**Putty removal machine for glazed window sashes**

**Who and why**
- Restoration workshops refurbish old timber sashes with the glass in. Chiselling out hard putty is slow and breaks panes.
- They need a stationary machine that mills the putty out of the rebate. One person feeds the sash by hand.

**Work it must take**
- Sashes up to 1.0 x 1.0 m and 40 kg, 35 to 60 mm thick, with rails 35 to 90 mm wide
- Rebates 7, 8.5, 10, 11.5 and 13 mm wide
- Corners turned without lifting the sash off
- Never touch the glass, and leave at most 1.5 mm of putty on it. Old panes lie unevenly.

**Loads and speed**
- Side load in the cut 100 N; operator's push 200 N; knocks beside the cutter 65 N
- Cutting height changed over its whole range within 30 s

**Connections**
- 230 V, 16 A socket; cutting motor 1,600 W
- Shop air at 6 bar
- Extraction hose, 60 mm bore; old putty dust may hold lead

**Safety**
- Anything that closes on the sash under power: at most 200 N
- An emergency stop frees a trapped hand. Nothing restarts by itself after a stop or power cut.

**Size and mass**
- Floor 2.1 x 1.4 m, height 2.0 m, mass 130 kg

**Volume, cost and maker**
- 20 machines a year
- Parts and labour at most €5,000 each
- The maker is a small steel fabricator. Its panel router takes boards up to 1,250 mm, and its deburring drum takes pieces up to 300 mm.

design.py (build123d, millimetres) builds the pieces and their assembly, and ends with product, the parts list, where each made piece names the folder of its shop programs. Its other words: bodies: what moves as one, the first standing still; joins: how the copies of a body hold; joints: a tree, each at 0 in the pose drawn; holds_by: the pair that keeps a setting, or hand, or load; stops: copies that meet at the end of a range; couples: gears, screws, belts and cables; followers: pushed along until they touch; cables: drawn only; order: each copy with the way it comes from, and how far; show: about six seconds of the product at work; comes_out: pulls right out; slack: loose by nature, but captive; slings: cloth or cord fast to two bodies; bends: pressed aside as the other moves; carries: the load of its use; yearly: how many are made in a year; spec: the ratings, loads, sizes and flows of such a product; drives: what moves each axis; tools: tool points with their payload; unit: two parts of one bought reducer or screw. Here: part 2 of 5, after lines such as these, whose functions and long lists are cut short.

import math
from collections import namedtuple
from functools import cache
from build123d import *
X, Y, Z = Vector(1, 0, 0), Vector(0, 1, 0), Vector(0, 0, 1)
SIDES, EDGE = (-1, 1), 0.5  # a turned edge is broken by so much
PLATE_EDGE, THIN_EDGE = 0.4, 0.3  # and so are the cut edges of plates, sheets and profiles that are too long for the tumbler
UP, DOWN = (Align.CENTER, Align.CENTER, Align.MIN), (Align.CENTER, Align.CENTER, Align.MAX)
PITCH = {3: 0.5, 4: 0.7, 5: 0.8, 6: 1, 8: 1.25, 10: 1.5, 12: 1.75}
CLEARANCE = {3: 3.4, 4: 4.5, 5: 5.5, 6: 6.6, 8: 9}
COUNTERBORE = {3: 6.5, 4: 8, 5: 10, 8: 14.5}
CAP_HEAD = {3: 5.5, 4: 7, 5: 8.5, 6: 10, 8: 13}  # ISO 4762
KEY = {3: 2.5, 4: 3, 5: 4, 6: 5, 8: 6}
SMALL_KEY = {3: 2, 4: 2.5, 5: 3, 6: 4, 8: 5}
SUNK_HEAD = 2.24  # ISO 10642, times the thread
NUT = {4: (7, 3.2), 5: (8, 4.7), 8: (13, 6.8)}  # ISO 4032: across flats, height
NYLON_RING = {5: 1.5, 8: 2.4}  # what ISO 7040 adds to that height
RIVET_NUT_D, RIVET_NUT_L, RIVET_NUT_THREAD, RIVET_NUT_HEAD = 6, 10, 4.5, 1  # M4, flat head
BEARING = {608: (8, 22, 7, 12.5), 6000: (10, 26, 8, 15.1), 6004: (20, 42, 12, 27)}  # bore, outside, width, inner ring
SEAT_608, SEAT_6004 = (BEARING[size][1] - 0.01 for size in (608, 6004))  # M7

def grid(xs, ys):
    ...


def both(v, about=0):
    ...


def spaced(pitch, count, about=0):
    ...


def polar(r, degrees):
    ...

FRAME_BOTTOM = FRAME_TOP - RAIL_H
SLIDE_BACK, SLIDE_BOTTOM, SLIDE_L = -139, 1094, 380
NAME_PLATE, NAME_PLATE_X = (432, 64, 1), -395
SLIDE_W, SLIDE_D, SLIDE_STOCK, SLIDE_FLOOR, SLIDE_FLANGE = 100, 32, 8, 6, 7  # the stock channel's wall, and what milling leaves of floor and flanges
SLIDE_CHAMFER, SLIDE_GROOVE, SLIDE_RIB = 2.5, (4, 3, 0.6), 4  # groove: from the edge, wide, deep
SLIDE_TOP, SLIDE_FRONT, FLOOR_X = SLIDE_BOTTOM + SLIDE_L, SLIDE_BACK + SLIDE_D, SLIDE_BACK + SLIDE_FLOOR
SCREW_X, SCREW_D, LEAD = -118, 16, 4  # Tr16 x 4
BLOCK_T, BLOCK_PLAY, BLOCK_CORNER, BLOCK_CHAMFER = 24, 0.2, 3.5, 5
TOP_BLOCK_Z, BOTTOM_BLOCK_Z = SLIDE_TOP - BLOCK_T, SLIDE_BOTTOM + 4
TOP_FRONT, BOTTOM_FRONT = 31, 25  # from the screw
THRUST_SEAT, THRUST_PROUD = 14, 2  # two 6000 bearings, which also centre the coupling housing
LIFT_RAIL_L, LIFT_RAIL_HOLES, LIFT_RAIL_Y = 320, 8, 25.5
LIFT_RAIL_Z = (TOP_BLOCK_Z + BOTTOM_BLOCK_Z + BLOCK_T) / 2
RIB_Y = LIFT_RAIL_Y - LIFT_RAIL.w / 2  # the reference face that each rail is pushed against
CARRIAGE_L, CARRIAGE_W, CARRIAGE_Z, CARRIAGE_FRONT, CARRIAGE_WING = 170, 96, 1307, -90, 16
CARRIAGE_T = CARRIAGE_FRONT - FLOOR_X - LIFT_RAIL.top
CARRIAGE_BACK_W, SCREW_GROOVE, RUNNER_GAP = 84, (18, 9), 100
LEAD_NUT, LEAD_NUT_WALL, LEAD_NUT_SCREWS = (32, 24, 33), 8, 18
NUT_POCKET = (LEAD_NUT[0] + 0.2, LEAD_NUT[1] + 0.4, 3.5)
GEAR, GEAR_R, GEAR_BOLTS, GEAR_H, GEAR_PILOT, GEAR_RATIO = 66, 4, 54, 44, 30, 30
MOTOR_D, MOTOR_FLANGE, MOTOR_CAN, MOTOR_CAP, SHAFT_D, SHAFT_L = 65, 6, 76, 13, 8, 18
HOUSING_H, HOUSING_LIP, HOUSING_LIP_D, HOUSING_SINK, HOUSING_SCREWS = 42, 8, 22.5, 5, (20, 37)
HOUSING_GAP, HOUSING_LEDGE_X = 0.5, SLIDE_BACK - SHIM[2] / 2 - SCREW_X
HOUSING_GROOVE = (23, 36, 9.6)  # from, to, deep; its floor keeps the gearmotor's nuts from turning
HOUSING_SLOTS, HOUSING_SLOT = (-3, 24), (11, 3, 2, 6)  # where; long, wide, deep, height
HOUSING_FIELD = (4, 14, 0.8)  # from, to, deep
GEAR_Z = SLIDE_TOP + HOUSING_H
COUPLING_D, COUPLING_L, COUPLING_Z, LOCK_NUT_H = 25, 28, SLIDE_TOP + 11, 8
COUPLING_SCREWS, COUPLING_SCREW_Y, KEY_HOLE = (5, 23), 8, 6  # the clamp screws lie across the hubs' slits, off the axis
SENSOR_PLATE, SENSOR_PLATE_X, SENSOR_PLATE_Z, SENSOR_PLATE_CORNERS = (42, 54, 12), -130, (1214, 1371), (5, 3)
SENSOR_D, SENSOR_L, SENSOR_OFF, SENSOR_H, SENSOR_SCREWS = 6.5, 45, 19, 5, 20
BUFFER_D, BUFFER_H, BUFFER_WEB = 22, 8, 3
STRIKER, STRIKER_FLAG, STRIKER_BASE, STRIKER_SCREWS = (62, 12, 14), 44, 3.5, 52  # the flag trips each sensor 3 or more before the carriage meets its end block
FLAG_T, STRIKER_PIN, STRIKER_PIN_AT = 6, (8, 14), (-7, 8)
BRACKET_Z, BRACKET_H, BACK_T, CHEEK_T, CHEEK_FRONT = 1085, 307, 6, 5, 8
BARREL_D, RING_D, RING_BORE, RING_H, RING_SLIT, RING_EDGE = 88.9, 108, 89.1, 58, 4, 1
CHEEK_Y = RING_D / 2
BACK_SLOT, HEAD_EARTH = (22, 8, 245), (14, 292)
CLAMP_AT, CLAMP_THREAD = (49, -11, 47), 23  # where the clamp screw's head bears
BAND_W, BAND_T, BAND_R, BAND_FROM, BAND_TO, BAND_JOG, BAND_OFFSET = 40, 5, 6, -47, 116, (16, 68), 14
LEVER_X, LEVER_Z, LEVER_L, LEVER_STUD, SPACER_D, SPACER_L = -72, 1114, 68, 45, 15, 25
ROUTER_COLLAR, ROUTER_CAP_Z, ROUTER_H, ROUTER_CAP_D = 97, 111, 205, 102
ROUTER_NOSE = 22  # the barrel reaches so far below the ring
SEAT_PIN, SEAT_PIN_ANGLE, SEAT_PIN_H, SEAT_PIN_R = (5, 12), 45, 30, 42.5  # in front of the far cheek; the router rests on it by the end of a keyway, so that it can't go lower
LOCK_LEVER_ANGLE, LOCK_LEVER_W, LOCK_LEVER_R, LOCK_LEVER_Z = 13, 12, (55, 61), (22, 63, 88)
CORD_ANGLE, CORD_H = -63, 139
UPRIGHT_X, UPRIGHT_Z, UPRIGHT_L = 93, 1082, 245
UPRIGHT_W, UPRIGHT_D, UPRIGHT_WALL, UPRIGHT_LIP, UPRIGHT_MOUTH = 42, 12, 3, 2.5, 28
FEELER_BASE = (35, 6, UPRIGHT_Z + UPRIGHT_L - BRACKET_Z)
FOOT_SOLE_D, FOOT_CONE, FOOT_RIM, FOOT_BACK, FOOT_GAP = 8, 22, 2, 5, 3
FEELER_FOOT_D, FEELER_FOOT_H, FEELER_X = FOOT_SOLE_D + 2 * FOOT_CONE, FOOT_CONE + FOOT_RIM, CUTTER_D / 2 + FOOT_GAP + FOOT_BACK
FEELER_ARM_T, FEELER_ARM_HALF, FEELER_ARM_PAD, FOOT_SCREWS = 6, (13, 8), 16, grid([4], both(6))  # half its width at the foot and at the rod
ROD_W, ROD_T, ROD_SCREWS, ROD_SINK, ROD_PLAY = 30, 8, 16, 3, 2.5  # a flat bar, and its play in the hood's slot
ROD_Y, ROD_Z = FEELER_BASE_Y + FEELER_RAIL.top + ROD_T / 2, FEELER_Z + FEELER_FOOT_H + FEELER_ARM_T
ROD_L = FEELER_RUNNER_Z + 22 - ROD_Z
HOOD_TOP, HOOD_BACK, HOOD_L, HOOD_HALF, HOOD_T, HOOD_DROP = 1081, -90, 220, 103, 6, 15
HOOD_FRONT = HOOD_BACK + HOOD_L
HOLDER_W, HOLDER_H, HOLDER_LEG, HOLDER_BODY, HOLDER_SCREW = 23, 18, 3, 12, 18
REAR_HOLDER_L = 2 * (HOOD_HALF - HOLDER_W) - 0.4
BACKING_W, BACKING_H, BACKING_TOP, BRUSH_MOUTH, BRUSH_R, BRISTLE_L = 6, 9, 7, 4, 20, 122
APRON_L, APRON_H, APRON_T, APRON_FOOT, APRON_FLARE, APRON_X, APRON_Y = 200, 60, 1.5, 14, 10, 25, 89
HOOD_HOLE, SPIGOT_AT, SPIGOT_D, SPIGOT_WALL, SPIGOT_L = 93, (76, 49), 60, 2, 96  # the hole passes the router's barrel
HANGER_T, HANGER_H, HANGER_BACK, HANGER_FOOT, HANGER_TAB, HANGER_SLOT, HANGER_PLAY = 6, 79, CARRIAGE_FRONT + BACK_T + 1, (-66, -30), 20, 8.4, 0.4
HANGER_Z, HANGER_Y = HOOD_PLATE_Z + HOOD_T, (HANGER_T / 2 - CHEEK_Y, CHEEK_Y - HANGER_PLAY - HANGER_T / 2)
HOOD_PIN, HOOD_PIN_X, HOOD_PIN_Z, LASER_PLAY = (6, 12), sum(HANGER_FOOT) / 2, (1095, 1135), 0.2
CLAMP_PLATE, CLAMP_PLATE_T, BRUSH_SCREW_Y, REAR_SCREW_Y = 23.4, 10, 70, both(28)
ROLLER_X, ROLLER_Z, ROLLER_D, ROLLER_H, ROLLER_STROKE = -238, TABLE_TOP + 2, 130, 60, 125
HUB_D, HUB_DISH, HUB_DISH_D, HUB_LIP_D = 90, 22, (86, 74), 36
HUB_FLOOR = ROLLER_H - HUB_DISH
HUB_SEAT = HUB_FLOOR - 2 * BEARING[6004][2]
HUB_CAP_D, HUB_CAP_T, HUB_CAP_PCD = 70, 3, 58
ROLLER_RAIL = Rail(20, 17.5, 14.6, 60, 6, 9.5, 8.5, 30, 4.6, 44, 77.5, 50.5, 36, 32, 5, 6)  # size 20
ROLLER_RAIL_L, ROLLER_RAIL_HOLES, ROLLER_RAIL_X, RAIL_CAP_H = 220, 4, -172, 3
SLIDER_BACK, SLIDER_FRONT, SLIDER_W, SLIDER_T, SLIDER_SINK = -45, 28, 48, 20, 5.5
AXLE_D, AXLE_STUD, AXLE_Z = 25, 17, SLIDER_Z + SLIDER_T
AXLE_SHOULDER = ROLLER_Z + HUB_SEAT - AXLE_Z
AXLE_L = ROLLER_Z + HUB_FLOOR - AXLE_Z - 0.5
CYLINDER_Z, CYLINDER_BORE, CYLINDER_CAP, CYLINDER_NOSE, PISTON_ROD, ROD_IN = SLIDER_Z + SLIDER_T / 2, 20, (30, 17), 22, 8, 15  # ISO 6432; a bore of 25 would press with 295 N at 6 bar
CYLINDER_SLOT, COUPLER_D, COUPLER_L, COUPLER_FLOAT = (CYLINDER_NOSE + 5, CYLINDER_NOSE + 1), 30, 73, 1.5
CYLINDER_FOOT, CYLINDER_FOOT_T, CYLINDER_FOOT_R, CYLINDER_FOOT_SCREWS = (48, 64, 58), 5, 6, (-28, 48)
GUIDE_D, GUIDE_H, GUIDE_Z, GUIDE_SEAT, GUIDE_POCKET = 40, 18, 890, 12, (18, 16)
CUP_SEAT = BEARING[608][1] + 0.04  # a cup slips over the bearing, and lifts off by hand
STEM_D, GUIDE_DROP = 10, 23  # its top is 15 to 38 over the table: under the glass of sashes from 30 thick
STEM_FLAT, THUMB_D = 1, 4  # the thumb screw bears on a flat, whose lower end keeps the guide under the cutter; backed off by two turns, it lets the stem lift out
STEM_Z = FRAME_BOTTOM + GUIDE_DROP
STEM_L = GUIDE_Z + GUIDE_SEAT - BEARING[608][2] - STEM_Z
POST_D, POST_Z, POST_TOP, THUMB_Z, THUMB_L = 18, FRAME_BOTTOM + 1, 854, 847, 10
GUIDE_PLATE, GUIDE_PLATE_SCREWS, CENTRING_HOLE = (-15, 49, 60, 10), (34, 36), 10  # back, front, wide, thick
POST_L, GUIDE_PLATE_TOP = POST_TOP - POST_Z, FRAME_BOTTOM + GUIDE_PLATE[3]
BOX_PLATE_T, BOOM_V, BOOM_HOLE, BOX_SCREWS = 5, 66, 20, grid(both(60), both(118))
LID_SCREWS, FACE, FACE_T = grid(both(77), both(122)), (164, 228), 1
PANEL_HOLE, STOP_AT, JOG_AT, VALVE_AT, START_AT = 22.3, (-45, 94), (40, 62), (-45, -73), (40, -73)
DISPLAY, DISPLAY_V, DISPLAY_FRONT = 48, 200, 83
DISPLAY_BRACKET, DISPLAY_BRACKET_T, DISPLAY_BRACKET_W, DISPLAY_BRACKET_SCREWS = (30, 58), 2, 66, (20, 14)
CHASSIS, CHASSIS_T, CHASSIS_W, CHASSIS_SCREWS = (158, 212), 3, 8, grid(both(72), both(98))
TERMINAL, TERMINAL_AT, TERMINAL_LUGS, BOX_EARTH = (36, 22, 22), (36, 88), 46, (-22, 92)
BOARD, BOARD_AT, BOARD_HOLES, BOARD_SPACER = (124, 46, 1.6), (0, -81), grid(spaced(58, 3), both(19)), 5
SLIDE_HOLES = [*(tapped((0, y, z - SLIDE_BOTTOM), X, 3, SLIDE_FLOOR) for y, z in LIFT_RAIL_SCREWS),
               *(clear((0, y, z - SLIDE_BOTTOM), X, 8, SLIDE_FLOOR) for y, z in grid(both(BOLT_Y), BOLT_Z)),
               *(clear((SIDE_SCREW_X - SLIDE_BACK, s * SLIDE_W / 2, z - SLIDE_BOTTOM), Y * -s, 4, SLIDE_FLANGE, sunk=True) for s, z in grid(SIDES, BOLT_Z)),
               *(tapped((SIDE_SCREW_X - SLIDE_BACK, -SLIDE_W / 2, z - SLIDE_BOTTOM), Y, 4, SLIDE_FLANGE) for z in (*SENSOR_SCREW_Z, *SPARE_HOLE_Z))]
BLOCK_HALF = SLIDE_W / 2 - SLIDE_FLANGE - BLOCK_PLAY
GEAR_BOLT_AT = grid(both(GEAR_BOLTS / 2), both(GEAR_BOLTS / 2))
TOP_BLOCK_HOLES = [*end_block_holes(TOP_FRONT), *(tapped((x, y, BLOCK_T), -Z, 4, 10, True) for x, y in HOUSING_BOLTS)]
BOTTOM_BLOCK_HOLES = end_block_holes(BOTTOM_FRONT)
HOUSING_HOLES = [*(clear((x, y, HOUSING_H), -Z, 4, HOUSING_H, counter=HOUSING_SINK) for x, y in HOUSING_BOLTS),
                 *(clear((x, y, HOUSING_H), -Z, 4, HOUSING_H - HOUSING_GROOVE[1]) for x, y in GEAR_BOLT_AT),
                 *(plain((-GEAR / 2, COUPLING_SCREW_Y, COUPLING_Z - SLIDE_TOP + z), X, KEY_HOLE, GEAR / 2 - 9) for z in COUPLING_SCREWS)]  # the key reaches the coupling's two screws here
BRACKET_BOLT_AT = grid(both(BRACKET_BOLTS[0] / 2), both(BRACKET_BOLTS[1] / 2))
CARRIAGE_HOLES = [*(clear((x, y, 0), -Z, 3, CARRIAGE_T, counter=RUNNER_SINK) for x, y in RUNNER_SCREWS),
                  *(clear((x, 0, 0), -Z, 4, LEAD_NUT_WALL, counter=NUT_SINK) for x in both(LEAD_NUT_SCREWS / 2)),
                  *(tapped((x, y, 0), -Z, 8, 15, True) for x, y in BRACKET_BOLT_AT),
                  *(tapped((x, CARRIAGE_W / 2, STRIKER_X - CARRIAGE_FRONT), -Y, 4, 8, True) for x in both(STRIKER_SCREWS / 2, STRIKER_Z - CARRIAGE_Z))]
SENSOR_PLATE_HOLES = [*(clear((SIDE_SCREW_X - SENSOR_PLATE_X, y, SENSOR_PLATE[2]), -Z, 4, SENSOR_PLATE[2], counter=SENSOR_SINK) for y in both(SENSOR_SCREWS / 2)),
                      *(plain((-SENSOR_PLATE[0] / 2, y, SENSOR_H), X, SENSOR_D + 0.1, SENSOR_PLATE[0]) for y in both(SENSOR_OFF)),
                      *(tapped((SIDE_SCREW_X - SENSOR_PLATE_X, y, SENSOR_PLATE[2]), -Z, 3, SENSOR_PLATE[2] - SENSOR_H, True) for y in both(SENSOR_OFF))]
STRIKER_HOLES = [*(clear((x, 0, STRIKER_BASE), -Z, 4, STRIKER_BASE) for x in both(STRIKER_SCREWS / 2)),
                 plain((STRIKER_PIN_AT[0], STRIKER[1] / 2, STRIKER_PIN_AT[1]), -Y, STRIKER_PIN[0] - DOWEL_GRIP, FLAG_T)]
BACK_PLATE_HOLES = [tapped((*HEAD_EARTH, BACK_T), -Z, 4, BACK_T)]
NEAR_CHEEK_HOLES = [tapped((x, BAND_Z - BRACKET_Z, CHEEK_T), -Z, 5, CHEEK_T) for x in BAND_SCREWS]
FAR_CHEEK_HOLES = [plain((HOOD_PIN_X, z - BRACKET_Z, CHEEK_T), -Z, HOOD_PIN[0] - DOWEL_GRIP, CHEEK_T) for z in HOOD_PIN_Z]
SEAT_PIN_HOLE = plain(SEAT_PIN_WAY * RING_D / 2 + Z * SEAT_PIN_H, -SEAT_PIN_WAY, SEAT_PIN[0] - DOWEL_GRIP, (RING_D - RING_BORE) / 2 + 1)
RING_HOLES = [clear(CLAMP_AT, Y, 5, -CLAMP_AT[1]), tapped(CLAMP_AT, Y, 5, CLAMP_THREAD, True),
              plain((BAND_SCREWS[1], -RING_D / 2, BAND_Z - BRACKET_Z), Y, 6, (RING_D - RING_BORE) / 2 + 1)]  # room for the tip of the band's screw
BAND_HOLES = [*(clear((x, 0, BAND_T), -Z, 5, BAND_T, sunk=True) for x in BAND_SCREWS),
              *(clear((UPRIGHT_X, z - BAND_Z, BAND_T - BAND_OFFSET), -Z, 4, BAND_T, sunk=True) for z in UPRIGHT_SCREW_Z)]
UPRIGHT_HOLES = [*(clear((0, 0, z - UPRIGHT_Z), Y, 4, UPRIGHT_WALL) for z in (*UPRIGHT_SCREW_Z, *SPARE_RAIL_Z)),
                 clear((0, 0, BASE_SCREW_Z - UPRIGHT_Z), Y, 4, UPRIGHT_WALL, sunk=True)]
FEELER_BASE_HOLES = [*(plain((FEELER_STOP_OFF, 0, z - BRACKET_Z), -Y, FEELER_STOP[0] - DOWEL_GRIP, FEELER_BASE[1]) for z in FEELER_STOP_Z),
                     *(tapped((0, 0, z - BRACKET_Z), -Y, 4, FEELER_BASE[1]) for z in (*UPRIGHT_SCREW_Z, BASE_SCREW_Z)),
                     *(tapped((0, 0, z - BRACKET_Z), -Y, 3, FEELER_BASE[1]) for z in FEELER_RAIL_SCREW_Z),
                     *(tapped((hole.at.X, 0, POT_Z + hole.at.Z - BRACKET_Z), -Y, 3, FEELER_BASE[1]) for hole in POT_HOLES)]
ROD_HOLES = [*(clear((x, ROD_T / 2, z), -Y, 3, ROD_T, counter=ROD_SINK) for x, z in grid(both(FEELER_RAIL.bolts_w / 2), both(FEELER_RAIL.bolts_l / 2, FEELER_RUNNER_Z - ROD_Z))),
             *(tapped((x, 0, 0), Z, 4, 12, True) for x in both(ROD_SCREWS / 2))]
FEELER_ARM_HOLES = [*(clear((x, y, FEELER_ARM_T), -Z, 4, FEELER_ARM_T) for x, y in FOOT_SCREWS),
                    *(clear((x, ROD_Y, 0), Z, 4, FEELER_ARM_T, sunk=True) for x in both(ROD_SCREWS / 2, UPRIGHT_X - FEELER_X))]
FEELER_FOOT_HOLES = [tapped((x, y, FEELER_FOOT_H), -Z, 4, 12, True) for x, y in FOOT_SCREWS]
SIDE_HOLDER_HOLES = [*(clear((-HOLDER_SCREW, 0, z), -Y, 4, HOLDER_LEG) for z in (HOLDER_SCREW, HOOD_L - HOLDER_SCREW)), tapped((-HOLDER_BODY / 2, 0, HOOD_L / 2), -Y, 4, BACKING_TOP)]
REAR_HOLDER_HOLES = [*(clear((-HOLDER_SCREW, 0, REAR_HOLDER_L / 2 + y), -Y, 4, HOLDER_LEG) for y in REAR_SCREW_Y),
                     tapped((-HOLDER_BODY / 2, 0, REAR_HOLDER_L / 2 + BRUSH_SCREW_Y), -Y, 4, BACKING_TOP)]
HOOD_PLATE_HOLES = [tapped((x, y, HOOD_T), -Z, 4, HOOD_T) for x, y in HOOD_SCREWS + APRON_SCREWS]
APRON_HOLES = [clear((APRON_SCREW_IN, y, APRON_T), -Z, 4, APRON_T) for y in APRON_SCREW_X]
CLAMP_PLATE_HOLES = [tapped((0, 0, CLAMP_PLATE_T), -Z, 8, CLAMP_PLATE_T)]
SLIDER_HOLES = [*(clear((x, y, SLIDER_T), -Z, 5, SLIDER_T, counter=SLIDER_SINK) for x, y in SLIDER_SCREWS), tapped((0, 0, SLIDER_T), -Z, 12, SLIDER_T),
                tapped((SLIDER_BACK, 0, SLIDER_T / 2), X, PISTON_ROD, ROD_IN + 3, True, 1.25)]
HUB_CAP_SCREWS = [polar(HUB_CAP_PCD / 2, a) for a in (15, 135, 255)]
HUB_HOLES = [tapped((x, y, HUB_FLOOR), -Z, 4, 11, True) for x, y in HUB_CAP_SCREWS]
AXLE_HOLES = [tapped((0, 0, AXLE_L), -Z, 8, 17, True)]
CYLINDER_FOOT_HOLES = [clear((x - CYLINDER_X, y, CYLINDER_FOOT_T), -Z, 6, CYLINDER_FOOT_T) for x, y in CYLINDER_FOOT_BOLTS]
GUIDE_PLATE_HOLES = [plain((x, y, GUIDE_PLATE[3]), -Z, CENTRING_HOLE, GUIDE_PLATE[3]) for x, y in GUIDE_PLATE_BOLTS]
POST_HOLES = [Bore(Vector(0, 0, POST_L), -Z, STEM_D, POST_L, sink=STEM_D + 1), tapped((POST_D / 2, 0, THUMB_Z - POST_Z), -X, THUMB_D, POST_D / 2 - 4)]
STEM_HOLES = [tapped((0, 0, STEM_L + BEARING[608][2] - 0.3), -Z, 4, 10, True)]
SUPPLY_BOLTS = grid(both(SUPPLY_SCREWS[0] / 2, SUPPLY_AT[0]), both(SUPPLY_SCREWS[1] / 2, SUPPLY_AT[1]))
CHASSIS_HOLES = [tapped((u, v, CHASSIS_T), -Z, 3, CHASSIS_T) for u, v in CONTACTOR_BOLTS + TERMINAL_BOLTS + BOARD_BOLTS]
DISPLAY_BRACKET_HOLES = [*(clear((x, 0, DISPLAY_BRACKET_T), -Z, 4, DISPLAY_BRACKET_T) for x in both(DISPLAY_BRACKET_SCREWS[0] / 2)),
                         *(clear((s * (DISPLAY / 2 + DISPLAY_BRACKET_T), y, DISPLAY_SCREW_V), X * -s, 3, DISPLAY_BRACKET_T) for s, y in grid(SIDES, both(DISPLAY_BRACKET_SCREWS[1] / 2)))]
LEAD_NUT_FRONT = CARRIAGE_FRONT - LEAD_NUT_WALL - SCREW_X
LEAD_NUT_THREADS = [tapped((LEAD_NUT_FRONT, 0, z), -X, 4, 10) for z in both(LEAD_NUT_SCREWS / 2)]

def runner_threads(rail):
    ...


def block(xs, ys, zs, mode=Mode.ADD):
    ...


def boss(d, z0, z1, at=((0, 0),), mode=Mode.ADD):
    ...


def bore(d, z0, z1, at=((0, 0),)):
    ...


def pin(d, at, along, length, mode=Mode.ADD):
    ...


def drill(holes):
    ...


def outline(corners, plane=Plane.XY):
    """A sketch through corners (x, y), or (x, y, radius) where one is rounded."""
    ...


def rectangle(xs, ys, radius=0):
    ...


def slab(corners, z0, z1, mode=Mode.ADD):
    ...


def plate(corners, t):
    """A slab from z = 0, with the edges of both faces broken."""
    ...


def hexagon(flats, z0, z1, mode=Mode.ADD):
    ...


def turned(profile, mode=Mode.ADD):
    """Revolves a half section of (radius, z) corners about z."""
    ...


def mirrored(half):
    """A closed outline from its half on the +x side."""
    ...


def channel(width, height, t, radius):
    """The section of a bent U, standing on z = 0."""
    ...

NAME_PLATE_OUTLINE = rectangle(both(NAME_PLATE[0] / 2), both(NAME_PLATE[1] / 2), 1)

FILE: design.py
def make_name_plate():
    with BuildPart() as part:
        slab(NAME_PLATE_OUTLINE, 0, NAME_PLATE[2])
        chamfer(part.edges().group_by(Axis.Z)[-1], THIN_EDGE)
    return part.part


# ---- Slide ----
def make_slide_body():
    """A stock channel. Its floor, the rails' two reference ribs and the flanges are milled in one set-up."""
    outside, inside, (rim, wide, deep) = SLIDE_W / 2, SLIDE_W / 2 - SLIDE_FLANGE, SLIDE_GROOVE
    half = [(0, outside), (SLIDE_D - THIN_EDGE, outside), (SLIDE_D, outside - THIN_EDGE), (SLIDE_D, inside + SLIDE_CHAMFER), (SLIDE_D - SLIDE_CHAMFER, inside), (SLIDE_FLOOR, inside)]
    with BuildPart() as part:
        slab(half + [(x, -y) for x, y in reversed(half)], 0, SLIDE_L)
        for side, (end, z) in grid(SIDES, list(zip(SIDES, (0, SLIDE_L)))):  # the sawn corners are broken
            split(bisect_by=Plane((0, side * (outside - THIN_EDGE), z), z_dir=(0, side, end)), keep=Keep.BOTTOM)
        for side in SIDES:
            block((SLIDE_FLOOR, SLIDE_STOCK), (side * (RIB_Y - SLIDE_RIB), side * RIB_Y), both(LIFT_RAIL_L / 2, LIFT_RAIL_Z - SLIDE_BOTTOM))
            for x in (rim, SLIDE_D - rim - wide):
                block((x, x + wide), (side * (outside - deep), side * outside), (0, SLIDE_L), Mode.SUBTRACT)
        drill(SLIDE_HOLES)
    return part.part


def end_block_outline(front):
    """Sits in the channel and covers the flanges' edges; the screw is on the origin."""
    back, shoulder, wing = FLOOR_X - SCREW_X, SLIDE_FRONT - SCREW_X + BLOCK_PLAY, SLIDE_W / 2
    half = [(front, wing - BLOCK_CHAMFER), (front - BLOCK_CHAMFER, wing), (shoulder, wing), (shoulder, BLOCK_HALF, BLOCK_CORNER), (back + 1, BLOCK_HALF), (back, BLOCK_HALF - 1)]
    return half + [(c[0], -c[1], *c[2:]) for c in reversed(half)]


def make_top_block():
    with BuildPart() as part:
        slab(end_block_outline(TOP_FRONT), 0, BLOCK_T)
        bore(BEARING[6000][1], BLOCK_T - THRUST_SEAT, BLOCK_T)
        bore(HOUSING_LIP_D, 0, BLOCK_T)
        drill(TOP_BLOCK_HOLES)
    return part.part


BOTTOM_LIP_D = 19


def make_bottom_block():
    with BuildPart() as part:
        slab(end_block_outline(BOTTOM_FRONT), 0, BLOCK_T)
        bore(SEAT_608, BLOCK_T - BEARING[608][2], BLOCK_T)
        bore(BOTTOM_LIP_D, 0, BLOCK_T)
        drill(BOTTOM_BLOCK_HOLES)
    return part.part


def make_carriage():
    """Its front face lies on z = 0, and x runs up the slide."""
    with BuildPart() as part:
        block(both(CARRIAGE_L / 2), both(CARRIAGE_W / 2), (-CARRIAGE_WING, 0))
        block(both(CARRIAGE_L / 2), both(CARRIAGE_BACK_W / 2), (-CARRIAGE_T, 0))
        block(both(CARRIAGE_L / 2), both(SCREW_GROOVE[0] / 2), (-CARRIAGE_T, SCREW_GROOVE[1] - CARRIAGE_T), Mode.SUBTRACT)
        slab(rectangle(both(NUT_POCKET[0] / 2), both(NUT_POCKET[1] / 2), NUT_POCKET[2]), -CARRIAGE_T, -LEAD_NUT_WALL, Mode.SUBTRACT)
        drill(CARRIAGE_HOLES)
    return part.part


HOUSING_OUTLINE = rectangle(both(GEAR / 2), both(GEAR / 2), 2)


def make_coupling_housing():
    with BuildPart() as part:
        slab(HOUSING_OUTLINE, 0, HOUSING_H)
        bore(GEAR_PILOT, HOUSING_LIP, HOUSING_H)
        bore(HOUSING_LIP_D, 0, HOUSING_LIP)
        bore(BEARING[6000][1], 0, THRUST_PROUD)
        block((HOUSING_LEDGE_X, GEAR / 2), both(GEAR / 2), (0, HOUSING_GAP), Mode.SUBTRACT)
        for side, (low, high, deep) in grid(SIDES, (HOUSING_GROOVE, HOUSING_FIELD)):  # room for the gearmotor's nuts, and a shallow field
            block(both(GEAR / 2), (side * (GEAR / 2 - deep), side * GEAR / 2), (low, high), Mode.SUBTRACT)
        with BuildSketch(Plane.XZ.offset(GEAR / 2)):
            with Locations(*((x, HOUSING_SLOT[3]) for x in HOUSING_SLOTS)):
                SlotOverall(*HOUSING_SLOT[:2])
        extrude(amount=-HOUSING_SLOT[2], mode=Mode.SUBTRACT)
        drill(HOUSING_HOLES)
    return part.part


def sensor_plate_outline():
    (x, y), (rear, front) = (SENSOR_PLATE[0] / 2, SENSOR_PLATE[1] / 2), SENSOR_PLATE_CORNERS
    half = [(x, y - front), (x - front, y), (rear - x, y), (-x, y - rear + 1)]
    return half + [(a, -b) for a, b in reversed(half)]


@cache
def make_sensor_plate():
    with BuildPart() as part:
        slab(sensor_plate_outline(), 0, SENSOR_PLATE[2])
        drill(SENSOR_PLATE_HOLES)
    return part.part


def make_striker():
    """The steel flag that the two limit sensors see."""
    with BuildPart() as part:
        block(both(STRIKER[0] / 2), both(STRIKER[1] / 2), (0, STRIKER_BASE))
        block(both(STRIKER_FLAG / 2), (STRIKER[1] / 2 - FLAG_T, STRIKER[1] / 2), (0, STRIKER[2]))
        drill(STRIKER_HOLES)
    return part.part


# ---- Router bracket ----
BACK_OUTLINE = rectangle(both(CHEEK_Y), (0, BRACKET_H))


def make_back_plate():
    with BuildPart() as part:
        plate(BACK_OUTLINE, BACK_T)
        bore(CLEARANCE[8], 0, BACK_T, [(y, x + CARRIAGE_Z - BRACKET_Z) for x, y in BRACKET_BOLT_AT])
        with BuildSketch():
            with Locations((0, BACK_SLOT[2])):
                SlotOverall(*BACK_SLOT[:2], rotation=90)
        extrude(amount=BACK_T, mode=Mode.SUBTRACT)
        drill(BACK_PLATE_HOLES)
    return part.part


CHEEK_OUTLINE = [(CARRIAGE_FRONT, 0), (CHEEK_FRONT, 0), (CHEEK_FRONT, RING_H), (CARRIAGE_FRONT + BACK_T, BRACKET_H), (CARRIAGE_FRONT, BRACKET_H)]


def make_far_cheek():
    with BuildPart() as part:
        plate(CHEEK_OUTLINE, CHEEK_T)
        drill(FAR_CHEEK_HOLES)
    return part.part


def make_near_cheek():
    with BuildPart() as part:
        plate(CHEEK_OUTLINE, CHEEK_T)
        bore(HANGER_SLOT, 0, CHEEK_T, [(LEVER_X, LEVER_Z - BRACKET_Z)])
        drill(NEAR_CHEEK_HOLES)
    return part.part


def sleeve_profile(bore_d, d, length, edge=EDGE):
    """A plain sleeve with its four edges broken."""
    a, b = bore_d / 2, d / 2
    return [(a + edge, 0), (b - edge, 0), (b, edge), (b, length - edge), (b - edge, length), (a + edge, length), (a, length - edge), (a, edge)]


def make_clamp_ring():
    """It is finished before it is welded in. Its own screw then clamps it on a plug of the welding jig, which keeps it round and parallel to the back plate."""
    with BuildPart() as part:
        turned(sleeve_profile(RING_BORE, RING_D, RING_H, RING_EDGE))
        block((0, RING_D), both(RING_SLIT / 2), (0, RING_H), Mode.SUBTRACT)
        pin(COUNTERBORE[5], CLAMP_AT, -Y, RING_D / 2, Mode.SUBTRACT)
        drill([*RING_HOLES, SEAT_PIN_HOLE])
    return part.part


BAND_ANGLE = math.degrees(math.atan2(BAND_OFFSET, BAND_JOG[1] - BAND_JOG[0]))


def make_band():
    """A joggled strap that carries the upright."""
    shift = BAND_T * math.tan(math.radians(BAND_ANGLE / 2))
    section = [(BAND_FROM, 0), (BAND_JOG[0], 0, BAND_R), (BAND_JOG[1], -BAND_OFFSET, BAND_R + BAND_T), (BAND_TO, -BAND_OFFSET), (BAND_TO, BAND_T - BAND_OFFSET),
               (BAND_JOG[1] + shift, BAND_T - BAND_OFFSET, BAND_R), (BAND_JOG[0] + shift, BAND_T, BAND_R + BAND_T), (BAND_FROM, BAND_T)]
    with BuildPart() as part:
        extrude(outline(section, Plane.XZ), BAND_W / 2, both=True)
        drill(BAND_HOLES)
    return part.part


def make_lever_spacer():
    with BuildPart() as part:
        turned(sleeve_profile(HANGER_SLOT, SPACER_D, SPACER_L))
    return part.part


# ---- Glass feeler ----
def upright_section():
    """A catalogue C rail, sold by the metre, with two fine grooves along its back."""
    w, lip = UPRIGHT_W / 2, UPRIGHT_D - UPRIGHT_LIP
    return mirrored([(6.5, 0), (7, 0.5), (7.5, 0), (w - 1, 0), (w, 1), (w, UPRIGHT_D), (UPRIGHT_MOUTH / 2, UPRIGHT_D), (UPRIGHT_MOUTH / 2, lip), (w - UPRIGHT_WALL, lip), (w - UPRIGHT_WALL, UPRIGHT_WALL)])


def make_upright():
    with BuildPart() as part:
        slab(upright_section(), 0, UPRIGHT_L)
        drill(UPRIGHT_HOLES)
    return part.part


def make_feeler_base():
    """Lies in the upright, as the nut bar for the band's screws, and carries the feeler's rail and sensor; its front lies on y = 0."""
    with BuildPart() as part:
        block(both(FEELER_BASE[0] / 2), (-FEELER_BASE[1], 0), (0, FEELER_BASE[2]))
        drill(FEELER_BASE_HOLES)
    return part.part


def make_feeler_rod():
    with BuildPart() as part:
        Box(ROD_W, ROD_T, ROD_L, align=UP)
        drill(ROD_HOLES)
    return part.part


def make_feeler_arm():
    """Reaches from the rod in to the foot, whose axis is its origin; it passes over the sash's face."""
    (wide, narrow), back, ends = FEELER_ARM_HALF, 1 - FOOT_BACK, both(ROD_W / 2 + 2, UPRIGHT_X - FEELER_X)
    with BuildPart() as part:
        slab([(back, wide, 3), (back, -wide, 3), (FEELER_ARM_PAD, -wide, 3), (ends[0], ROD_Y - narrow, 3), (ends[1], ROD_Y - narrow, 3), (ends[1], ROD_Y + narrow, 3), (FEELER_ARM_PAD, wide, 3)], 0, FEELER_ARM_T)
        drill(FEELER_ARM_HOLES)
    return part.part


FEELER_FOOT_PROFILE = [(0, 0), (FOOT_SOLE_D / 2, 0), (FEELER_FOOT_D / 2, FOOT_CONE), (FEELER_FOOT_D / 2, FEELER_FOOT_H), (0, FEELER_FOOT_H)]


def make_feeler_foot():
    """Its flat back faces the cutter."""
    with BuildPart() as part:
        turned(FEELER_FOOT_PROFILE)
        split(bisect_by=Plane.YZ.offset(-FOOT_BACK), keep=Keep.TOP)
        drill(FEELER_FOOT_HOLES)
    return part.part


# ---- Hood ----
def holder_section():
    """The brush maker's holder profile, sold by the metre: x runs outward to its outer face on 0, y up to its top on 0."""
    middle, floor = -HOLDER_BODY / 2, -BACKING_TOP - BACKING_H
    slot, mouth = both(BACKING_W / 2 + 0.1, middle), both(BRUSH_MOUTH / 2, middle)
    return [(0, 0), (-HOLDER_W, 0), (-HOLDER_W, -HOLDER_LEG), (-HOLDER_BODY, -HOLDER_LEG), (-HOLDER_BODY, -HOLDER_H), (mouth[0], -HOLDER_H), (mouth[0], floor), (slot[0], floor),
            (slot[0], 0.2 - BACKING_TOP), (slot[1], 0.2 - BACKING_TOP), (slot[1], floor), (mouth[1], floor), (mouth[1], -HOLDER_H), (0, -HOLDER_H)]


@cache
def make_side_holder():
    with BuildPart() as part:
        slab(holder_section(), 0, HOOD_L)
        drill(SIDE_HOLDER_HOLES)
    return part.part


def make_rear_holder():
    with BuildPart() as part:
        slab(holder_section(), 0, REAR_HOLDER_L)
        drill(REAR_HOLDER_HOLES)
    return part.part


def make_hood_plate():
    back, side = HOOD_BACK + HOLDER_BODY + 0.2, HOOD_HALF - HOLDER_BODY - 0.2
    with BuildPart() as part:
        slab([(back, -side), (HOOD_FRONT - 6, -side), (HOOD_FRONT, 6 - side), (HOOD_FRONT, side - 6), (HOOD_FRONT - 6, side), (back, side)], 0, HOOD_T)
        bore(HOOD_HOLE, 0, HOOD_T)
        bore(SPIGOT_D - 2 * SPIGOT_WALL, 0, HOOD_T, [SPIGOT_AT])
        slab(rectangle(both(ROD_W / 2 + ROD_PLAY, UPRIGHT_X), both(ROD_T / 2 + ROD_PLAY, ROD_Y), ROD_PLAY), 0, HOOD_T, Mode.SUBTRACT)
        for y in HANGER_Y:  # slots for the hangers' tabs
            block(both((HANGER_TAB + LASER_PLAY) / 2, HOOD_PIN_X), both((HANGER_T + LASER_PLAY) / 2, y), (0, HOOD_T), Mode.SUBTRACT)
        drill(HOOD_PLATE_HOLES)
    return part.part


def make_spigot():
    """Takes a hose of 60 mm bore."""
    with BuildPart() as part:
        boss(SPIGOT_D, 0, SPIGOT_L)
        bore(SPIGOT_D - 2 * SPIGOT_WALL, 0, SPIGOT_L)
    return part.part

@cache
def make_hood_hanger():
    """Stands on y = 0, with a tab in the hood plate; it reaches back over the rear holder to the lever."""
    tab, fork, lead, neck = both(HANGER_TAB / 2, HOOD_PIN_X), HOOD_PIN[0] + LASER_PLAY, 1.5, HOLDER_LEG + 1
    with BuildPart() as part:
        slab([(HANGER_FOOT[0], 0), (tab[0], 0), (tab[0], -HOOD_T), (tab[1], -HOOD_T), (tab[1], 0), (HANGER_FOOT[1], 0), (HANGER_FOOT[1], HANGER_H, 4),
              (HOOD_PIN_X + fork / 2 + lead, HANGER_H), (HOOD_PIN_X, HANGER_H - fork / 2 - lead), (HOOD_PIN_X - fork / 2 - lead, HANGER_H),
              (HANGER_BACK, HANGER_H, 4), (HANGER_BACK, neck + 12), (HANGER_FOOT[0], neck)], 0, HANGER_T)
        with BuildSketch():
            with Locations((LEVER_X, LEVER_Z - HANGER_Z + HOOD_DROP / 2)):
                SlotOverall(HOOD_DROP + 8, HANGER_SLOT, rotation=90)
            with Locations((HOOD_PIN_X, HANGER_H)):
                SlotCenterToCenter(2 * (HANGER_Z + HANGER_H - HOOD_PIN_Z[0] + 1), fork, rotation=90)
        extrude(amount=HANGER_T, mode=Mode.SUBTRACT)
    return part.part


@cache
def make_apron():
    """Its foot runs along +x from the bend's outer corner, and its leg leans out from there."""
    t, (run, rise) = APRON_T, polar(APRON_H, 90 + APRON_FLARE)
    across, inner = polar(t, APRON_FLARE), t * math.tan(math.radians(45 - APRON_FLARE / 2))
    with BuildPart() as part:
        extrude(outline([(0, 0, 2 * t), (APRON_FOOT, 0), (APRON_FOOT, t), (inner, t, t), (run + across[0], rise + across[1]), (run, rise)], Plane.XZ), APRON_L / 2, both=True)
        drill(APRON_HOLES)
    return part.part


def make_clamp_plate():
    """The lever's nut; the back plate keeps it from turning."""
    with BuildPart() as part:
        slab(rectangle(both(CLAMP_PLATE / 2), both(CLAMP_PLATE / 2), 2), 0, CLAMP_PLATE_T)
        drill(CLAMP_PLATE_HOLES)
    return part.part


# ---- Pressure roller and guide ----
SLIDER_OUTLINE = rectangle((SLIDER_BACK, SLIDER_FRONT), both(SLIDER_W / 2), 3)


def make_roller_slider():
    with BuildPart() as part:
        slab(SLIDER_OUTLINE, 0, SLIDER_T)
        drill(SLIDER_HOLES)
    return part.part


def stud_profile(m, length, relief):
    """A threaded stud under a shoulder on z = 0, with its relief."""
    root = round(m / 2 - 0.75 * PITCH[m], 1)
    return [(0, -length), (0.4 * m, -length), (m / 2, 0.1 * m - length), (m / 2, -relief), (root, -relief), (root, 0)]


STUD_RELIEF = 3
AXLE_FLATS = (22, 4, 18)  # across, from, to
AXLE_PROFILE = [*stud_profile(12, AXLE_STUD, STUD_RELIEF), (AXLE_D / 2 - 0.5, 0), (AXLE_D / 2, 0.5), (AXLE_D / 2, AXLE_SHOULDER), (BEARING[6004][0] / 2, AXLE_SHOULDER),
                (BEARING[6004][0] / 2, AXLE_L - 0.8), (BEARING[6004][0] / 2 - 0.8, AXLE_L), (0, AXLE_L)]


def make_roller_axle():
    with BuildPart() as part:
        turned(AXLE_PROFILE)
        for side in SIDES:
            block(both(AXLE_D), (side * AXLE_FLATS[0] / 2, side * AXLE_D), AXLE_FLATS[1:], Mode.SUBTRACT)
        drill(AXLE_HOLES)
    return part.part


HUB_OUTSIDE = [(HUB_D / 2 - 1, 0), (HUB_D / 2, 1), (HUB_D / 2, ROLLER_H - 0.5), (HUB_D / 2 - 0.5, ROLLER_H)]
HUB_INSIDE = [(HUB_DISH_D[0] / 2, ROLLER_H), (HUB_DISH_D[1] / 2, HUB_FLOOR), (SEAT_6004 / 2 + 0.6, HUB_FLOOR), (SEAT_6004 / 2, HUB_FLOOR - 0.6),
              (SEAT_6004 / 2, HUB_SEAT), (HUB_LIP_D / 2, HUB_SEAT), (HUB_LIP_D / 2, 0)]


def make_roller_hub():
    with BuildPart() as part:
        turned(HUB_OUTSIDE + HUB_INSIDE)
        drill(HUB_HOLES)
    return part.part


def make_hub_cap():
    with BuildPart() as part:
        boss(HUB_CAP_D, 0, HUB_CAP_T)
        bore(HUB_LIP_D, 0, HUB_CAP_T)
        bore(CLEARANCE[4], 0, HUB_CAP_T, HUB_CAP_SCREWS)
    return part.part


def make_cylinder_foot():
    """The leg's inner face, which the cylinder's shoulder meets, lies on x = 0."""
    foot, width, height = CYLINDER_FOOT
    t, r = CYLINDER_FOOT_T, CYLINDER_FOOT_R
    with BuildPart() as part:
        extrude(outline([(t, 0, r + t), (t, height), (0, height), (0, t, r), (t - foot, t), (t - foot, 0)], Plane.XZ), width / 2, both=True)
        with BuildSketch(Plane.YZ):
            with Locations((0, CYLINDER_Z - FRAME_BOTTOM)):
                SlotOverall(*CYLINDER_SLOT, rotation=90)
        extrude(amount=t, mode=Mode.SUBTRACT)
        drill(CYLINDER_FOOT_HOLES)
    return part.part


def make_guide_plate():
    """Its wide screw holes let the guide be centred under the spindle, by 2 each way."""
    with BuildPart() as part:
        slab(rectangle(GUIDE_PLATE[:2], both(GUIDE_PLATE[2] / 2), 5), 0, GUIDE_PLATE[3])
        bore(POST_D + 0.3, 0, GUIDE_PLATE[3])
        drill(GUIDE_PLATE_HOLES)
    return part.part


def make_guide_post():
    """Welded into the guide plate, and then bored square to it."""
    with BuildPart() as part:
        boss(POST_D, 0, POST_L)
        drill(POST_HOLES)
    return part.part


STEM_R, STEM_TOP = STEM_D / 2 - 0.025, STEM_HOLES[0].at.Z
STEM_PROFILE = [(0, 0), (STEM_R - EDGE, 0), (STEM_R, EDGE), (STEM_R, STEM_L),
                (BEARING[608][0] / 2, STEM_L), (BEARING[608][0] / 2, STEM_TOP - 0.4), (BEARING[608][0] / 2 - 0.4, STEM_TOP), (0, STEM_TOP)]
STEM_FLAT_Z = (THUMB_Z - STEM_Z - THUMB_D / 2, THUMB_Z - STEM_Z + GUIDE_DROP + THUMB_D)


def make_guide_stem():
    with BuildPart() as part:
        turned(STEM_PROFILE)
        block((STEM_R - STEM_FLAT, STEM_D), both(STEM_D), STEM_FLAT_Z, Mode.SUBTRACT)
        drill(STEM_HOLES)
    return part.part


CUP_INSIDE = [(GUIDE_POCKET[0] / 2, GUIDE_POCKET[1]), (GUIDE_POCKET[0] / 2, GUIDE_SEAT), (CUP_SEAT / 2, GUIDE_SEAT), (CUP_SEAT / 2, 0.6), (CUP_SEAT / 2 + 0.6, 0)]


def cup_outside(d):
    return [(d / 2 - 1, 0), (d / 2, 1), (d / 2, GUIDE_H - 1), (d / 2 - 1, GUIDE_H)]


def make_guide_cup(d):
    """Its diameter sets how far the cutter reaches into the rebate. It is closed above, which keeps the grit off the bearing."""
    with BuildPart() as part:
        turned([*cup_outside(d), (0, GUIDE_H), (0, GUIDE_POCKET[1]), *CUP_INSIDE])
    return part.part


# ---- Control box ----
def make_face_plate():
    with BuildPart() as part:
        slab(rectangle(both(FACE[0] / 2), both(FACE[1] / 2), 2), 0, FACE_T)
        bore(PANEL_HOLE, 0, FACE_T, [STOP_AT, JOG_AT, VALVE_AT, START_AT])
    return part.part


def make_chassis():
    with BuildPart() as part:
        slab(rectangle(both(CHASSIS[0] / 2), both(CHASSIS[1] / 2), 3), 0, CHASSIS_T)
        bore(CLEARANCE[4], 0, CHASSIS_T, [*CHASSIS_SCREWS, BOX_EARTH])
        bore(CLEARANCE[3], 0, CHASSIS_T, SUPPLY_BOLTS)
        bore(BOOM_HOLE + 6, 0, CHASSIS_T, [(0, BOOM_V)])
        drill(CHASSIS_HOLES)
    return part.part


def make_display_bracket():
    with BuildPart() as part:
        extrude(channel(DISPLAY + 2 * DISPLAY_BRACKET_T, DISPLAY_BRACKET[1], DISPLAY_BRACKET_T, DISPLAY_BRACKET_T), DISPLAY_BRACKET[0] / 2, both=True)
        drill(DISPLAY_BRACKET_HOLES)
    return part.part


BOARD_HOLE = 3.2


def make_relay_board():
    """Two changeover relays reverse the lift motor and brake it at rest; a chopper before them limits its current and gives the creep speed. A third relay holds the air on, and a fourth the lift."""
    with BuildPart() as part:
        block(both(BOARD[0] / 2), both(BOARD[1] / 2), (0, BOARD[2]))
        bore(BOARD_HOLE, 0, BOARD[2], BOARD_HOLES)
    return part.part


# ---- Bought: screws, nuts and bearings ----
def shank(m, length):
    return [(m / 2, 0.1 * m - length), (0.4 * m, -length), (0, -length)]


@cache
def make_cap_screw(m, length):
    r = CAP_HEAD[m] / 2
    with BuildPart() as part:
        turned([(0, m), (0.9 * r, m), (r, m - 0.1 * r), (r, 0), (m / 2, 0), *shank(m, length)])
        hexagon(KEY[m], 0.45 * m, m, Mode.SUBTRACT)
    return part.part


@cache
def make_button_screw(m, length):
    r, h = 0.95 * m if m < 8 else 7, 0.55 * m
    with BuildPart() as part:
        turned([(0, h), (0.45 * r, h), (0.88 * r, 0.45 * h), (r, 0.15 * h), (r, 0), (m / 2, 0), *shank(m, length)])
        hexagon(SMALL_KEY[m], 0.3 * h, h, Mode.SUBTRACT)
    return part.part


@cache
def make_sunk_screw(m, length):
    r = SUNK_HEAD * m / 2
    with BuildPart() as part:
        turned([(0, 0), (r, 0), (m / 2, m / 2 - r), *shank(m, length)])
        hexagon(SMALL_KEY[m], -0.44 * m, 0, Mode.SUBTRACT)
    return part.part


@cache
def make_tapping_screw(d, length):
    with BuildPart() as part:
        turned([(0, 2.9), (2.25, 2.9), (3.3, 1.7), (3.3, 0), (d / 2, 0), (d / 2, 0.8 * d - length), (0.1 * d, -length), (0, -length)])
        for w, h in ((4, 0.8), (0.8, 4)):  # cross recess
            block(both(w / 2), both(h / 2), (1.2, 2.9), Mode.SUBTRACT)
    return part.part


@cache
def make_set_screw(m, length):
    with BuildPart() as part:
        turned([(0, 0), (m / 2, 0), *shank(m, length)])
        hexagon(m / 2, -0.5 * m, 0, Mode.SUBTRACT)
    return part.part


@cache
def make_nut(m, flats, height):
    edge = 0.08 * flats * math.tan(math.radians(30))
    with BuildPart() as part:
        hexagon(flats, 0, height)
        turned([(m / 2, 0), (flats / 2, 0), (0.58 * flats, edge), (0.58 * flats, height - edge), (flats / 2, height), (m / 2, height)], Mode.INTERSECT)
    return part.part


@cache
def make_nylon_nut(m):
    flats, height = NUT[m]
    with BuildPart() as part:
        add(make_nut(m, flats, height))
        turned([(m / 2, height), (0.47 * flats, height), (0.4 * flats, height + NYLON_RING[m]), (m / 2, height + NYLON_RING[m])])
    return part.part


@cache
def make_rivet_nut():
    # The collar that it folds behind the wall is left off
    with BuildPart() as part:
        boss(RIVET_NUT_D + 3, 0, RIVET_NUT_HEAD)
        boss(RIVET_NUT_D, -RIVET_NUT_L, 0)
        bore(4, -RIVET_NUT_L, 0)
        bore(4.7, RIVET_NUT_THREAD - RIVET_NUT_L, RIVET_NUT_HEAD)
    return part.part


@cache
def make_washer(bore_d, d, t):
    with BuildPart() as part:
        boss(d, 0, t)
        bore(bore_d, 0, t)
    return part.part


@cache
def make_dowel(d, length):
    with BuildPart() as part:
        turned([(0, 0), (0.4 * d, 0), (d / 2, 0.1 * d), (d / 2, length - 0.1 * d), (0.4 * d, length), (0, length)])
    return part.part


@cache
def make_inner_ring(size):
    inside, _, width, ring = BEARING[size]
    with BuildPart() as part:
        turned(sleeve_profile(inside, ring, width, 0.3))
    return part.part


@cache
def make_outer_ring(size):
    """With its balls and seals."""
    _, outside, width, ring = BEARING[size]
    a, b, rim = ring / 2 + 0.1, outside / 2, 0.42 * outside
    with BuildPart() as part:
        turned([(a, 0.4), (rim, 0.4), (rim, 0), (b - 0.3, 0), (b, 0.3), (b, width - 0.3), (b - 0.3, width), (rim, width), (rim, width - 0.4), (a, width - 0.4)])
    return part.part


# ---- Bought: guides and drives ----
def rail_section(rail, play):
    w, waist, h = rail.w / 2 + play, rail.waist / 2 + play, rail.h
    return outline(mirrored([(w, 0), (w, 0.45 * h), (waist, 0.58 * h), (waist, 0.68 * h), (w, 0.8 * h), (w, 0.95 * h + play), (w - 0.05 * h, h + play)]), Plane.YZ)


@cache
def make_rail(rail, length, holes):
    with BuildPart() as part:
        extrude(rail_section(rail, 0), length / 2, both=True)
        with Locations(*((x, 0, rail.h) for x in spaced(rail.pitch, holes))):
            CounterBoreHole(rail.hole / 2, rail.head / 2, rail.sink)
    return part.part


@cache
def make_rail_cap():
    """Closes a screw's counterbore flush, so that the runner's scrapers sweep the rail clean."""
    with BuildPart() as part:
        boss(ROLLER_RAIL.head + 0.04, -RAIL_CAP_H, 0)
    return part.part


@cache
def make_runner(rail):
    with BuildPart() as part:
        block(both(rail.body_l / 2), both(rail.block_w / 2), (rail.gap, rail.top))
        block(both(rail.block_l / 2), both(rail.block_w / 2 - 0.5), (rail.gap, rail.top - 0.6))  # end caps with wipers
        extrude(rail_section(rail, 0.02), rail.block_l, both=True, mode=Mode.SUBTRACT)
        drill(runner_threads(rail))
    return part.part


THRUST_Z = SLIDE_TOP - THRUST_SEAT
LOCK_NUT_Z = SLIDE_TOP + THRUST_PROUD
TAIL_Z = BOTTOM_BLOCK_Z + BLOCK_T - BEARING[608][2]


def flatted(d, z0, z1, mode=Mode.ADD):
    """A shaft end with a flat, half a millimetre deep, toward -x."""
    with BuildSketch(Plane.XY.offset(z0)) as section:
        Circle(d / 2)
        with Locations((0.5 - d / 2, 0)):
            Rectangle(d, d, align=(Align.MAX, Align.CENTER), mode=Mode.SUBTRACT)
    extrude(section.sketch, z1 - z0, dir=Z, mode=mode)


def make_lead_screw():
    """Rolled Tr16 x 4, sold with its ends turned; it stands at its height in the machine."""
    # The helix is drawn as rings
    crest, root, start = SCREW_D / 2, SCREW_D / 2 - 2.25, BOTTOM_BLOCK_Z + BLOCK_T + 2
    turns, journal = int((TOP_BLOCK_Z - start) / LEAD), BEARING[608][0] / 2 - 0.005  # g6: the tail floats in its bearing
    thread = [(r, start + k * LEAD + z) for k in range(turns) for r, z in ((root, 0), (crest, 0.6), (crest, 2.1), (root, 2.7))]
    with BuildPart() as part:
        turned([(0, TAIL_Z - 2), (3.5, TAIL_Z - 2), (journal, TAIL_Z - 1.5), (journal, start), *thread, (root, TOP_BLOCK_Z), (7, TOP_BLOCK_Z + 1), (7, THRUST_Z), (5, THRUST_Z),
                (5, LOCK_NUT_Z + LOCK_NUT_H), (0, LOCK_NUT_Z + LOCK_NUT_H)])
        flatted(SHAFT_D, LOCK_NUT_Z + LOCK_NUT_H, GEAR_Z - SHAFT_L - 1)
    return part.part


def make_screw_lock_nut():
    """Its set screw presses a brass pad on the thread."""
    with BuildPart() as part:
        block(both(8), both(8), (0, LOCK_NUT_H))
        turned([(5, 0), (7, 0), (7, 1), (9.5, 1), (9.5, LOCK_NUT_H), (5, LOCK_NUT_H)], Mode.INTERSECT)
        pin(2, (8, 0, LOCK_NUT_H / 2), -X, 1.5, Mode.SUBTRACT)
    return part.part


def make_lead_nut():
    # Its thread is drawn as a plain bore
    with BuildPart() as part:
        extrude(outline(rectangle(both(LEAD_NUT[1] / 2), both(LEAD_NUT[0] / 2), 4), Plane.YZ.offset(LEAD_NUT_FRONT)), LEAD_NUT[2], dir=-X)
        bore(SCREW_D + 0.2, -LEAD_NUT[0], LEAD_NUT[0])
        drill(LEAD_NUT_THREADS)
    return part.part


def make_coupling():
    with BuildPart() as part:
        turned([(0, 0), (COUPLING_D / 2, 0), *((COUPLING_D / 2 - r, z + h) for z in (10, 13.5, 17) for r, h in ((0, 0), (5, 0), (5, 1), (0, 1))), (COUPLING_D / 2, COUPLING_L), (0, COUPLING_L)])
        flatted(SHAFT_D, 0, COUPLING_L, Mode.SUBTRACT)
        for z in COUPLING_SCREWS:  # each hub is slit, and an M3 screw draws it shut
            block(both(0.5), (0, COUPLING_D), both(COUPLING_SCREWS[0], z), Mode.SUBTRACT)
            pin(6, (-3, COUPLING_SCREW_Y, z), -X, COUPLING_D / 2, Mode.SUBTRACT)
            pin(CAP_HEAD[3], (-3, COUPLING_SCREW_Y, z), -X, 3)
            pin(3, (-3, COUPLING_SCREW_Y, z), X, 10)
            pin(KEY[3], (-6, COUPLING_SCREW_Y, z), X, 1.6, Mode.SUBTRACT)
    return part.part


MOTOR_Z = GEAR_H + MOTOR_FLANGE
MOTOR_LEAD_H, MOTOR_LEAD_WAY = MOTOR_Z + MOTOR_CAN + 4.5, Vector(*polar(1, 170))


def make_gearbox():
    """The gearmotor's mounting face lies on z = 0."""
    with BuildPart() as part:
        slab(rectangle(both(GEAR / 2), both(GEAR / 2), GEAR_R), 0, GEAR_H)
        boss(GEAR_PILOT - 0.1, -2, 0)
        bore(SHAFT_D + 0.2, -2, 12)
        bore(46, 12, GEAR_H)
        bore(CLEARANCE[4], 0, GEAR_H, GEAR_BOLT_AT)
    return part.part


def make_gearbox_shaft():
    with BuildPart() as part:
        flatted(SHAFT_D, -SHAFT_L, -3)
        boss(SHAFT_D, -3, 13)
        boss(42, 12.2, 24)  # output wheel
        bore(SHAFT_D + 0.2, 18, 24)
    return part.part


def make_motor_flange():
    with BuildPart() as part:
        slab(rectangle(both(GEAR / 2 + 0.5), both(GEAR / 2 + 0.5), GEAR_R + 1), GEAR_H, MOTOR_Z)
        chamfer(part.edges().group_by(Axis.Z)[-1], 0.8)
        bore(SHAFT_D + 0.2, GEAR_H, MOTOR_Z)
        bore(CLEARANCE[4], GEAR_H, MOTOR_Z, GEAR_BOLT_AT)
    return part.part


def make_motor_can():
    with BuildPart() as part:
        boss(MOTOR_D, MOTOR_Z, MOTOR_Z + MOTOR_CAN)
        bore(MOTOR_D - 6, MOTOR_Z, MOTOR_Z + MOTOR_CAN)
        with Locations((0, 0, MOTOR_Z + 12)):  # two magnets
            with PolarLocations(0, 2, 30):
                Cylinder(MOTOR_D / 2 - 2, 42, arc_size=120, align=None)
        bore(42, MOTOR_Z, MOTOR_Z + MOTOR_CAN)
    return part.part


def make_motor_cap():
    z, r = MOTOR_Z + MOTOR_CAN, MOTOR_D / 2 + 0.3
    with BuildPart() as part:
        turned([(r - 4, z), (r, z), (r, z + MOTOR_CAP, 2), (14, z + MOTOR_CAP), (12, z + MOTOR_CAP + 2), (0, z + MOTOR_CAP + 2), (0, z + 11), (4.1, z + 11), (4.1, z + 2), (10, z + 2), (10, z + 9), (r - 4, z + 9)])
        pin(6.5, Z * MOTOR_LEAD_H + MOTOR_LEAD_WAY * (r - 7), MOTOR_LEAD_WAY, 8, Mode.SUBTRACT)
    return part.part


def make_motor_armature():
    with BuildPart() as part:
        turned([(0, 18.5), (4, 18.5), (4, MOTOR_Z + 4), (15, MOTOR_Z + 4, 3), (15, MOTOR_Z + 13), (20.5, MOTOR_Z + 13), (20.5, MOTOR_Z + 53), (15, MOTOR_Z + 53), (15, MOTOR_Z + 61, 3),
                (9, MOTOR_Z + 61), (9, MOTOR_Z + 74), (4, MOTOR_Z + 74), (4, MOTOR_Z + MOTOR_CAN + 10.8), (0, MOTOR_Z + MOTOR_CAN + 10.8)])
    return part.part


def make_limit_sensor():
    with BuildPart() as part:
        turned([(0, 0), (SENSOR_D / 2, 0), (SENSOR_D / 2, SENSOR_L - 0.3), (SENSOR_D / 2 - 0.3, SENSOR_L), (0, SENSOR_L)])
    return part.part


def make_rubber_buffer():
    with BuildPart() as part:
        turned([(CLEARANCE[3] / 2, 0), (BUFFER_D / 2, 0), (BUFFER_D / 2, BUFFER_H, 2), (7.5, BUFFER_H), (6.5, BUFFER_WEB), (CLEARANCE[3] / 2, BUFFER_WEB)])
    return part.part


def make_router_barrel():
    """The ring's lower end lies on z = 0."""
    r, end, way = BARREL_D / 2, -ROUTER_NOSE, SEAT_PIN[0] + 0.2
    with BuildPart() as part:
        turned([(9.5, end - 14), (23, end - 14), (24, end), (r - 1, end), (r, end + 1), (r, ROUTER_COLLAR), (r + 3.5, ROUTER_COLLAR + 2), (r + 4, ROUTER_CAP_Z), (40, ROUTER_CAP_Z),
                (40, end + 4), (17.5, end + 4), (17.5, end - 12), (9.5, end - 12)])
        bore(9, end, end + 4, [polar(32, a) for a in range(0, 360, 30)])  # the cooling air leaves here
        with Locations(Rot(0, 0, -80)):  # the hand base's catch
            with Locations((r, 0, 64)):
                Box(1.6, 11, 16, mode=Mode.SUBTRACT)
        with Locations(Rot(0, 0, SEAT_PIN_ANGLE)):  # keyway for a base's guide pin
            block((SEAT_PIN_R - 0.3, r), both(way / 2), (end, SEAT_PIN_H + SEAT_PIN[0] / 2), Mode.SUBTRACT)
    return part.part


def make_lock_lever():
    with BuildPart() as part:
        block((40, LOCK_LEVER_R[1]), both(LOCK_LEVER_W / 2), LOCK_LEVER_Z[1:])
        fillet(part.edges().filter_by(Axis.Y).group_by(Axis.X)[-1].sort_by(Axis.Z)[-1], 8)
        bore(BARREL_D, *LOCK_LEVER_Z[1:])
    return part.part


def make_lock_key():
    with BuildPart() as part:
        slab(rectangle(LOCK_LEVER_R, both(LOCK_LEVER_W / 2), 1.5), *LOCK_LEVER_Z[:2])
    return part.part


def make_router_cap():
    r, z, top = ROUTER_CAP_D / 2, ROUTER_CAP_Z, ROUTER_H
    with BuildPart() as part:
        turned([(41, z), (r - 1.5, z), (r, z + 3), (r, z + 48), (r - 0.6, z + 62), (r - 3, z + 68), (r - 3.4, top - 12), (r - 5, top - 11.5), (r - 5, top - 9), (r - 6.5, top, 4), (r - 12, top),
                (r - 12.5, top - 0.8), (0, top - 0.8), (0, top - 4), (39, top - 4), (41, top - 14)])
        for way in (Vector(*polar(side, CORD_ANGLE)) for side in SIDES):  # a flat pad on each side, with a sloping facet over it
            pad = outline([(r + 1, z + 4), (r - 3, z + 6), (r - 3, z + 50), (r - 6, z + 68), (r + 1, z + 70)], Plane((0, 0, 0), x_dir=way, z_dir=way.cross(Z)))
            extrude(pad, r / 2, both=True, mode=Mode.SUBTRACT)
        pin(26, Vector(*polar(r - 4, CORD_ANGLE), CORD_H), Vector(*polar(1, CORD_ANGLE)), 4)
        for middle, louvred in ((-112, True), (-20, False), (68, True), (160, False)):
            with Locations(Rot(0, 0, middle)):
                with Locations((r, 0, z + 42)):
                    Box(10, 24, 42, mode=Mode.SUBTRACT)
                if louvred:
                    with Locations(*((r - 8, y, z + h) for y, h in grid((-7.5, 0, 7.5), (29, 42, 55)))):
                        Box(12, 4, 10, mode=Mode.SUBTRACT)
        block(both(42), both(7), (z + 36, z + 47))  # bridge with the upper bearing's seat
        boss(30, z + 34, z + 47)
        bore(22, z + 34, z + 42)
        pin(10, (0, 0, CORD_H), Vector(*polar(1, CORD_ANGLE)), r + 1, Mode.SUBTRACT)
    return part.part


def make_router_grommet():
    """Along z, from the inside of the cap's wall."""
    with BuildPart() as part:
        turned([(4.2, 0), (5, 0), (5, 9), (11, 9), (11, 12, 1.5), (7.5, 12), (6, 24), (4.2, 24)])
    return part.part


def make_router_switch():
    with BuildPart() as part:
        slab(rectangle(both(9), both(14), 3), 0, 5)
        block(both(7), (4, 8), (5, 7))
    return part.part
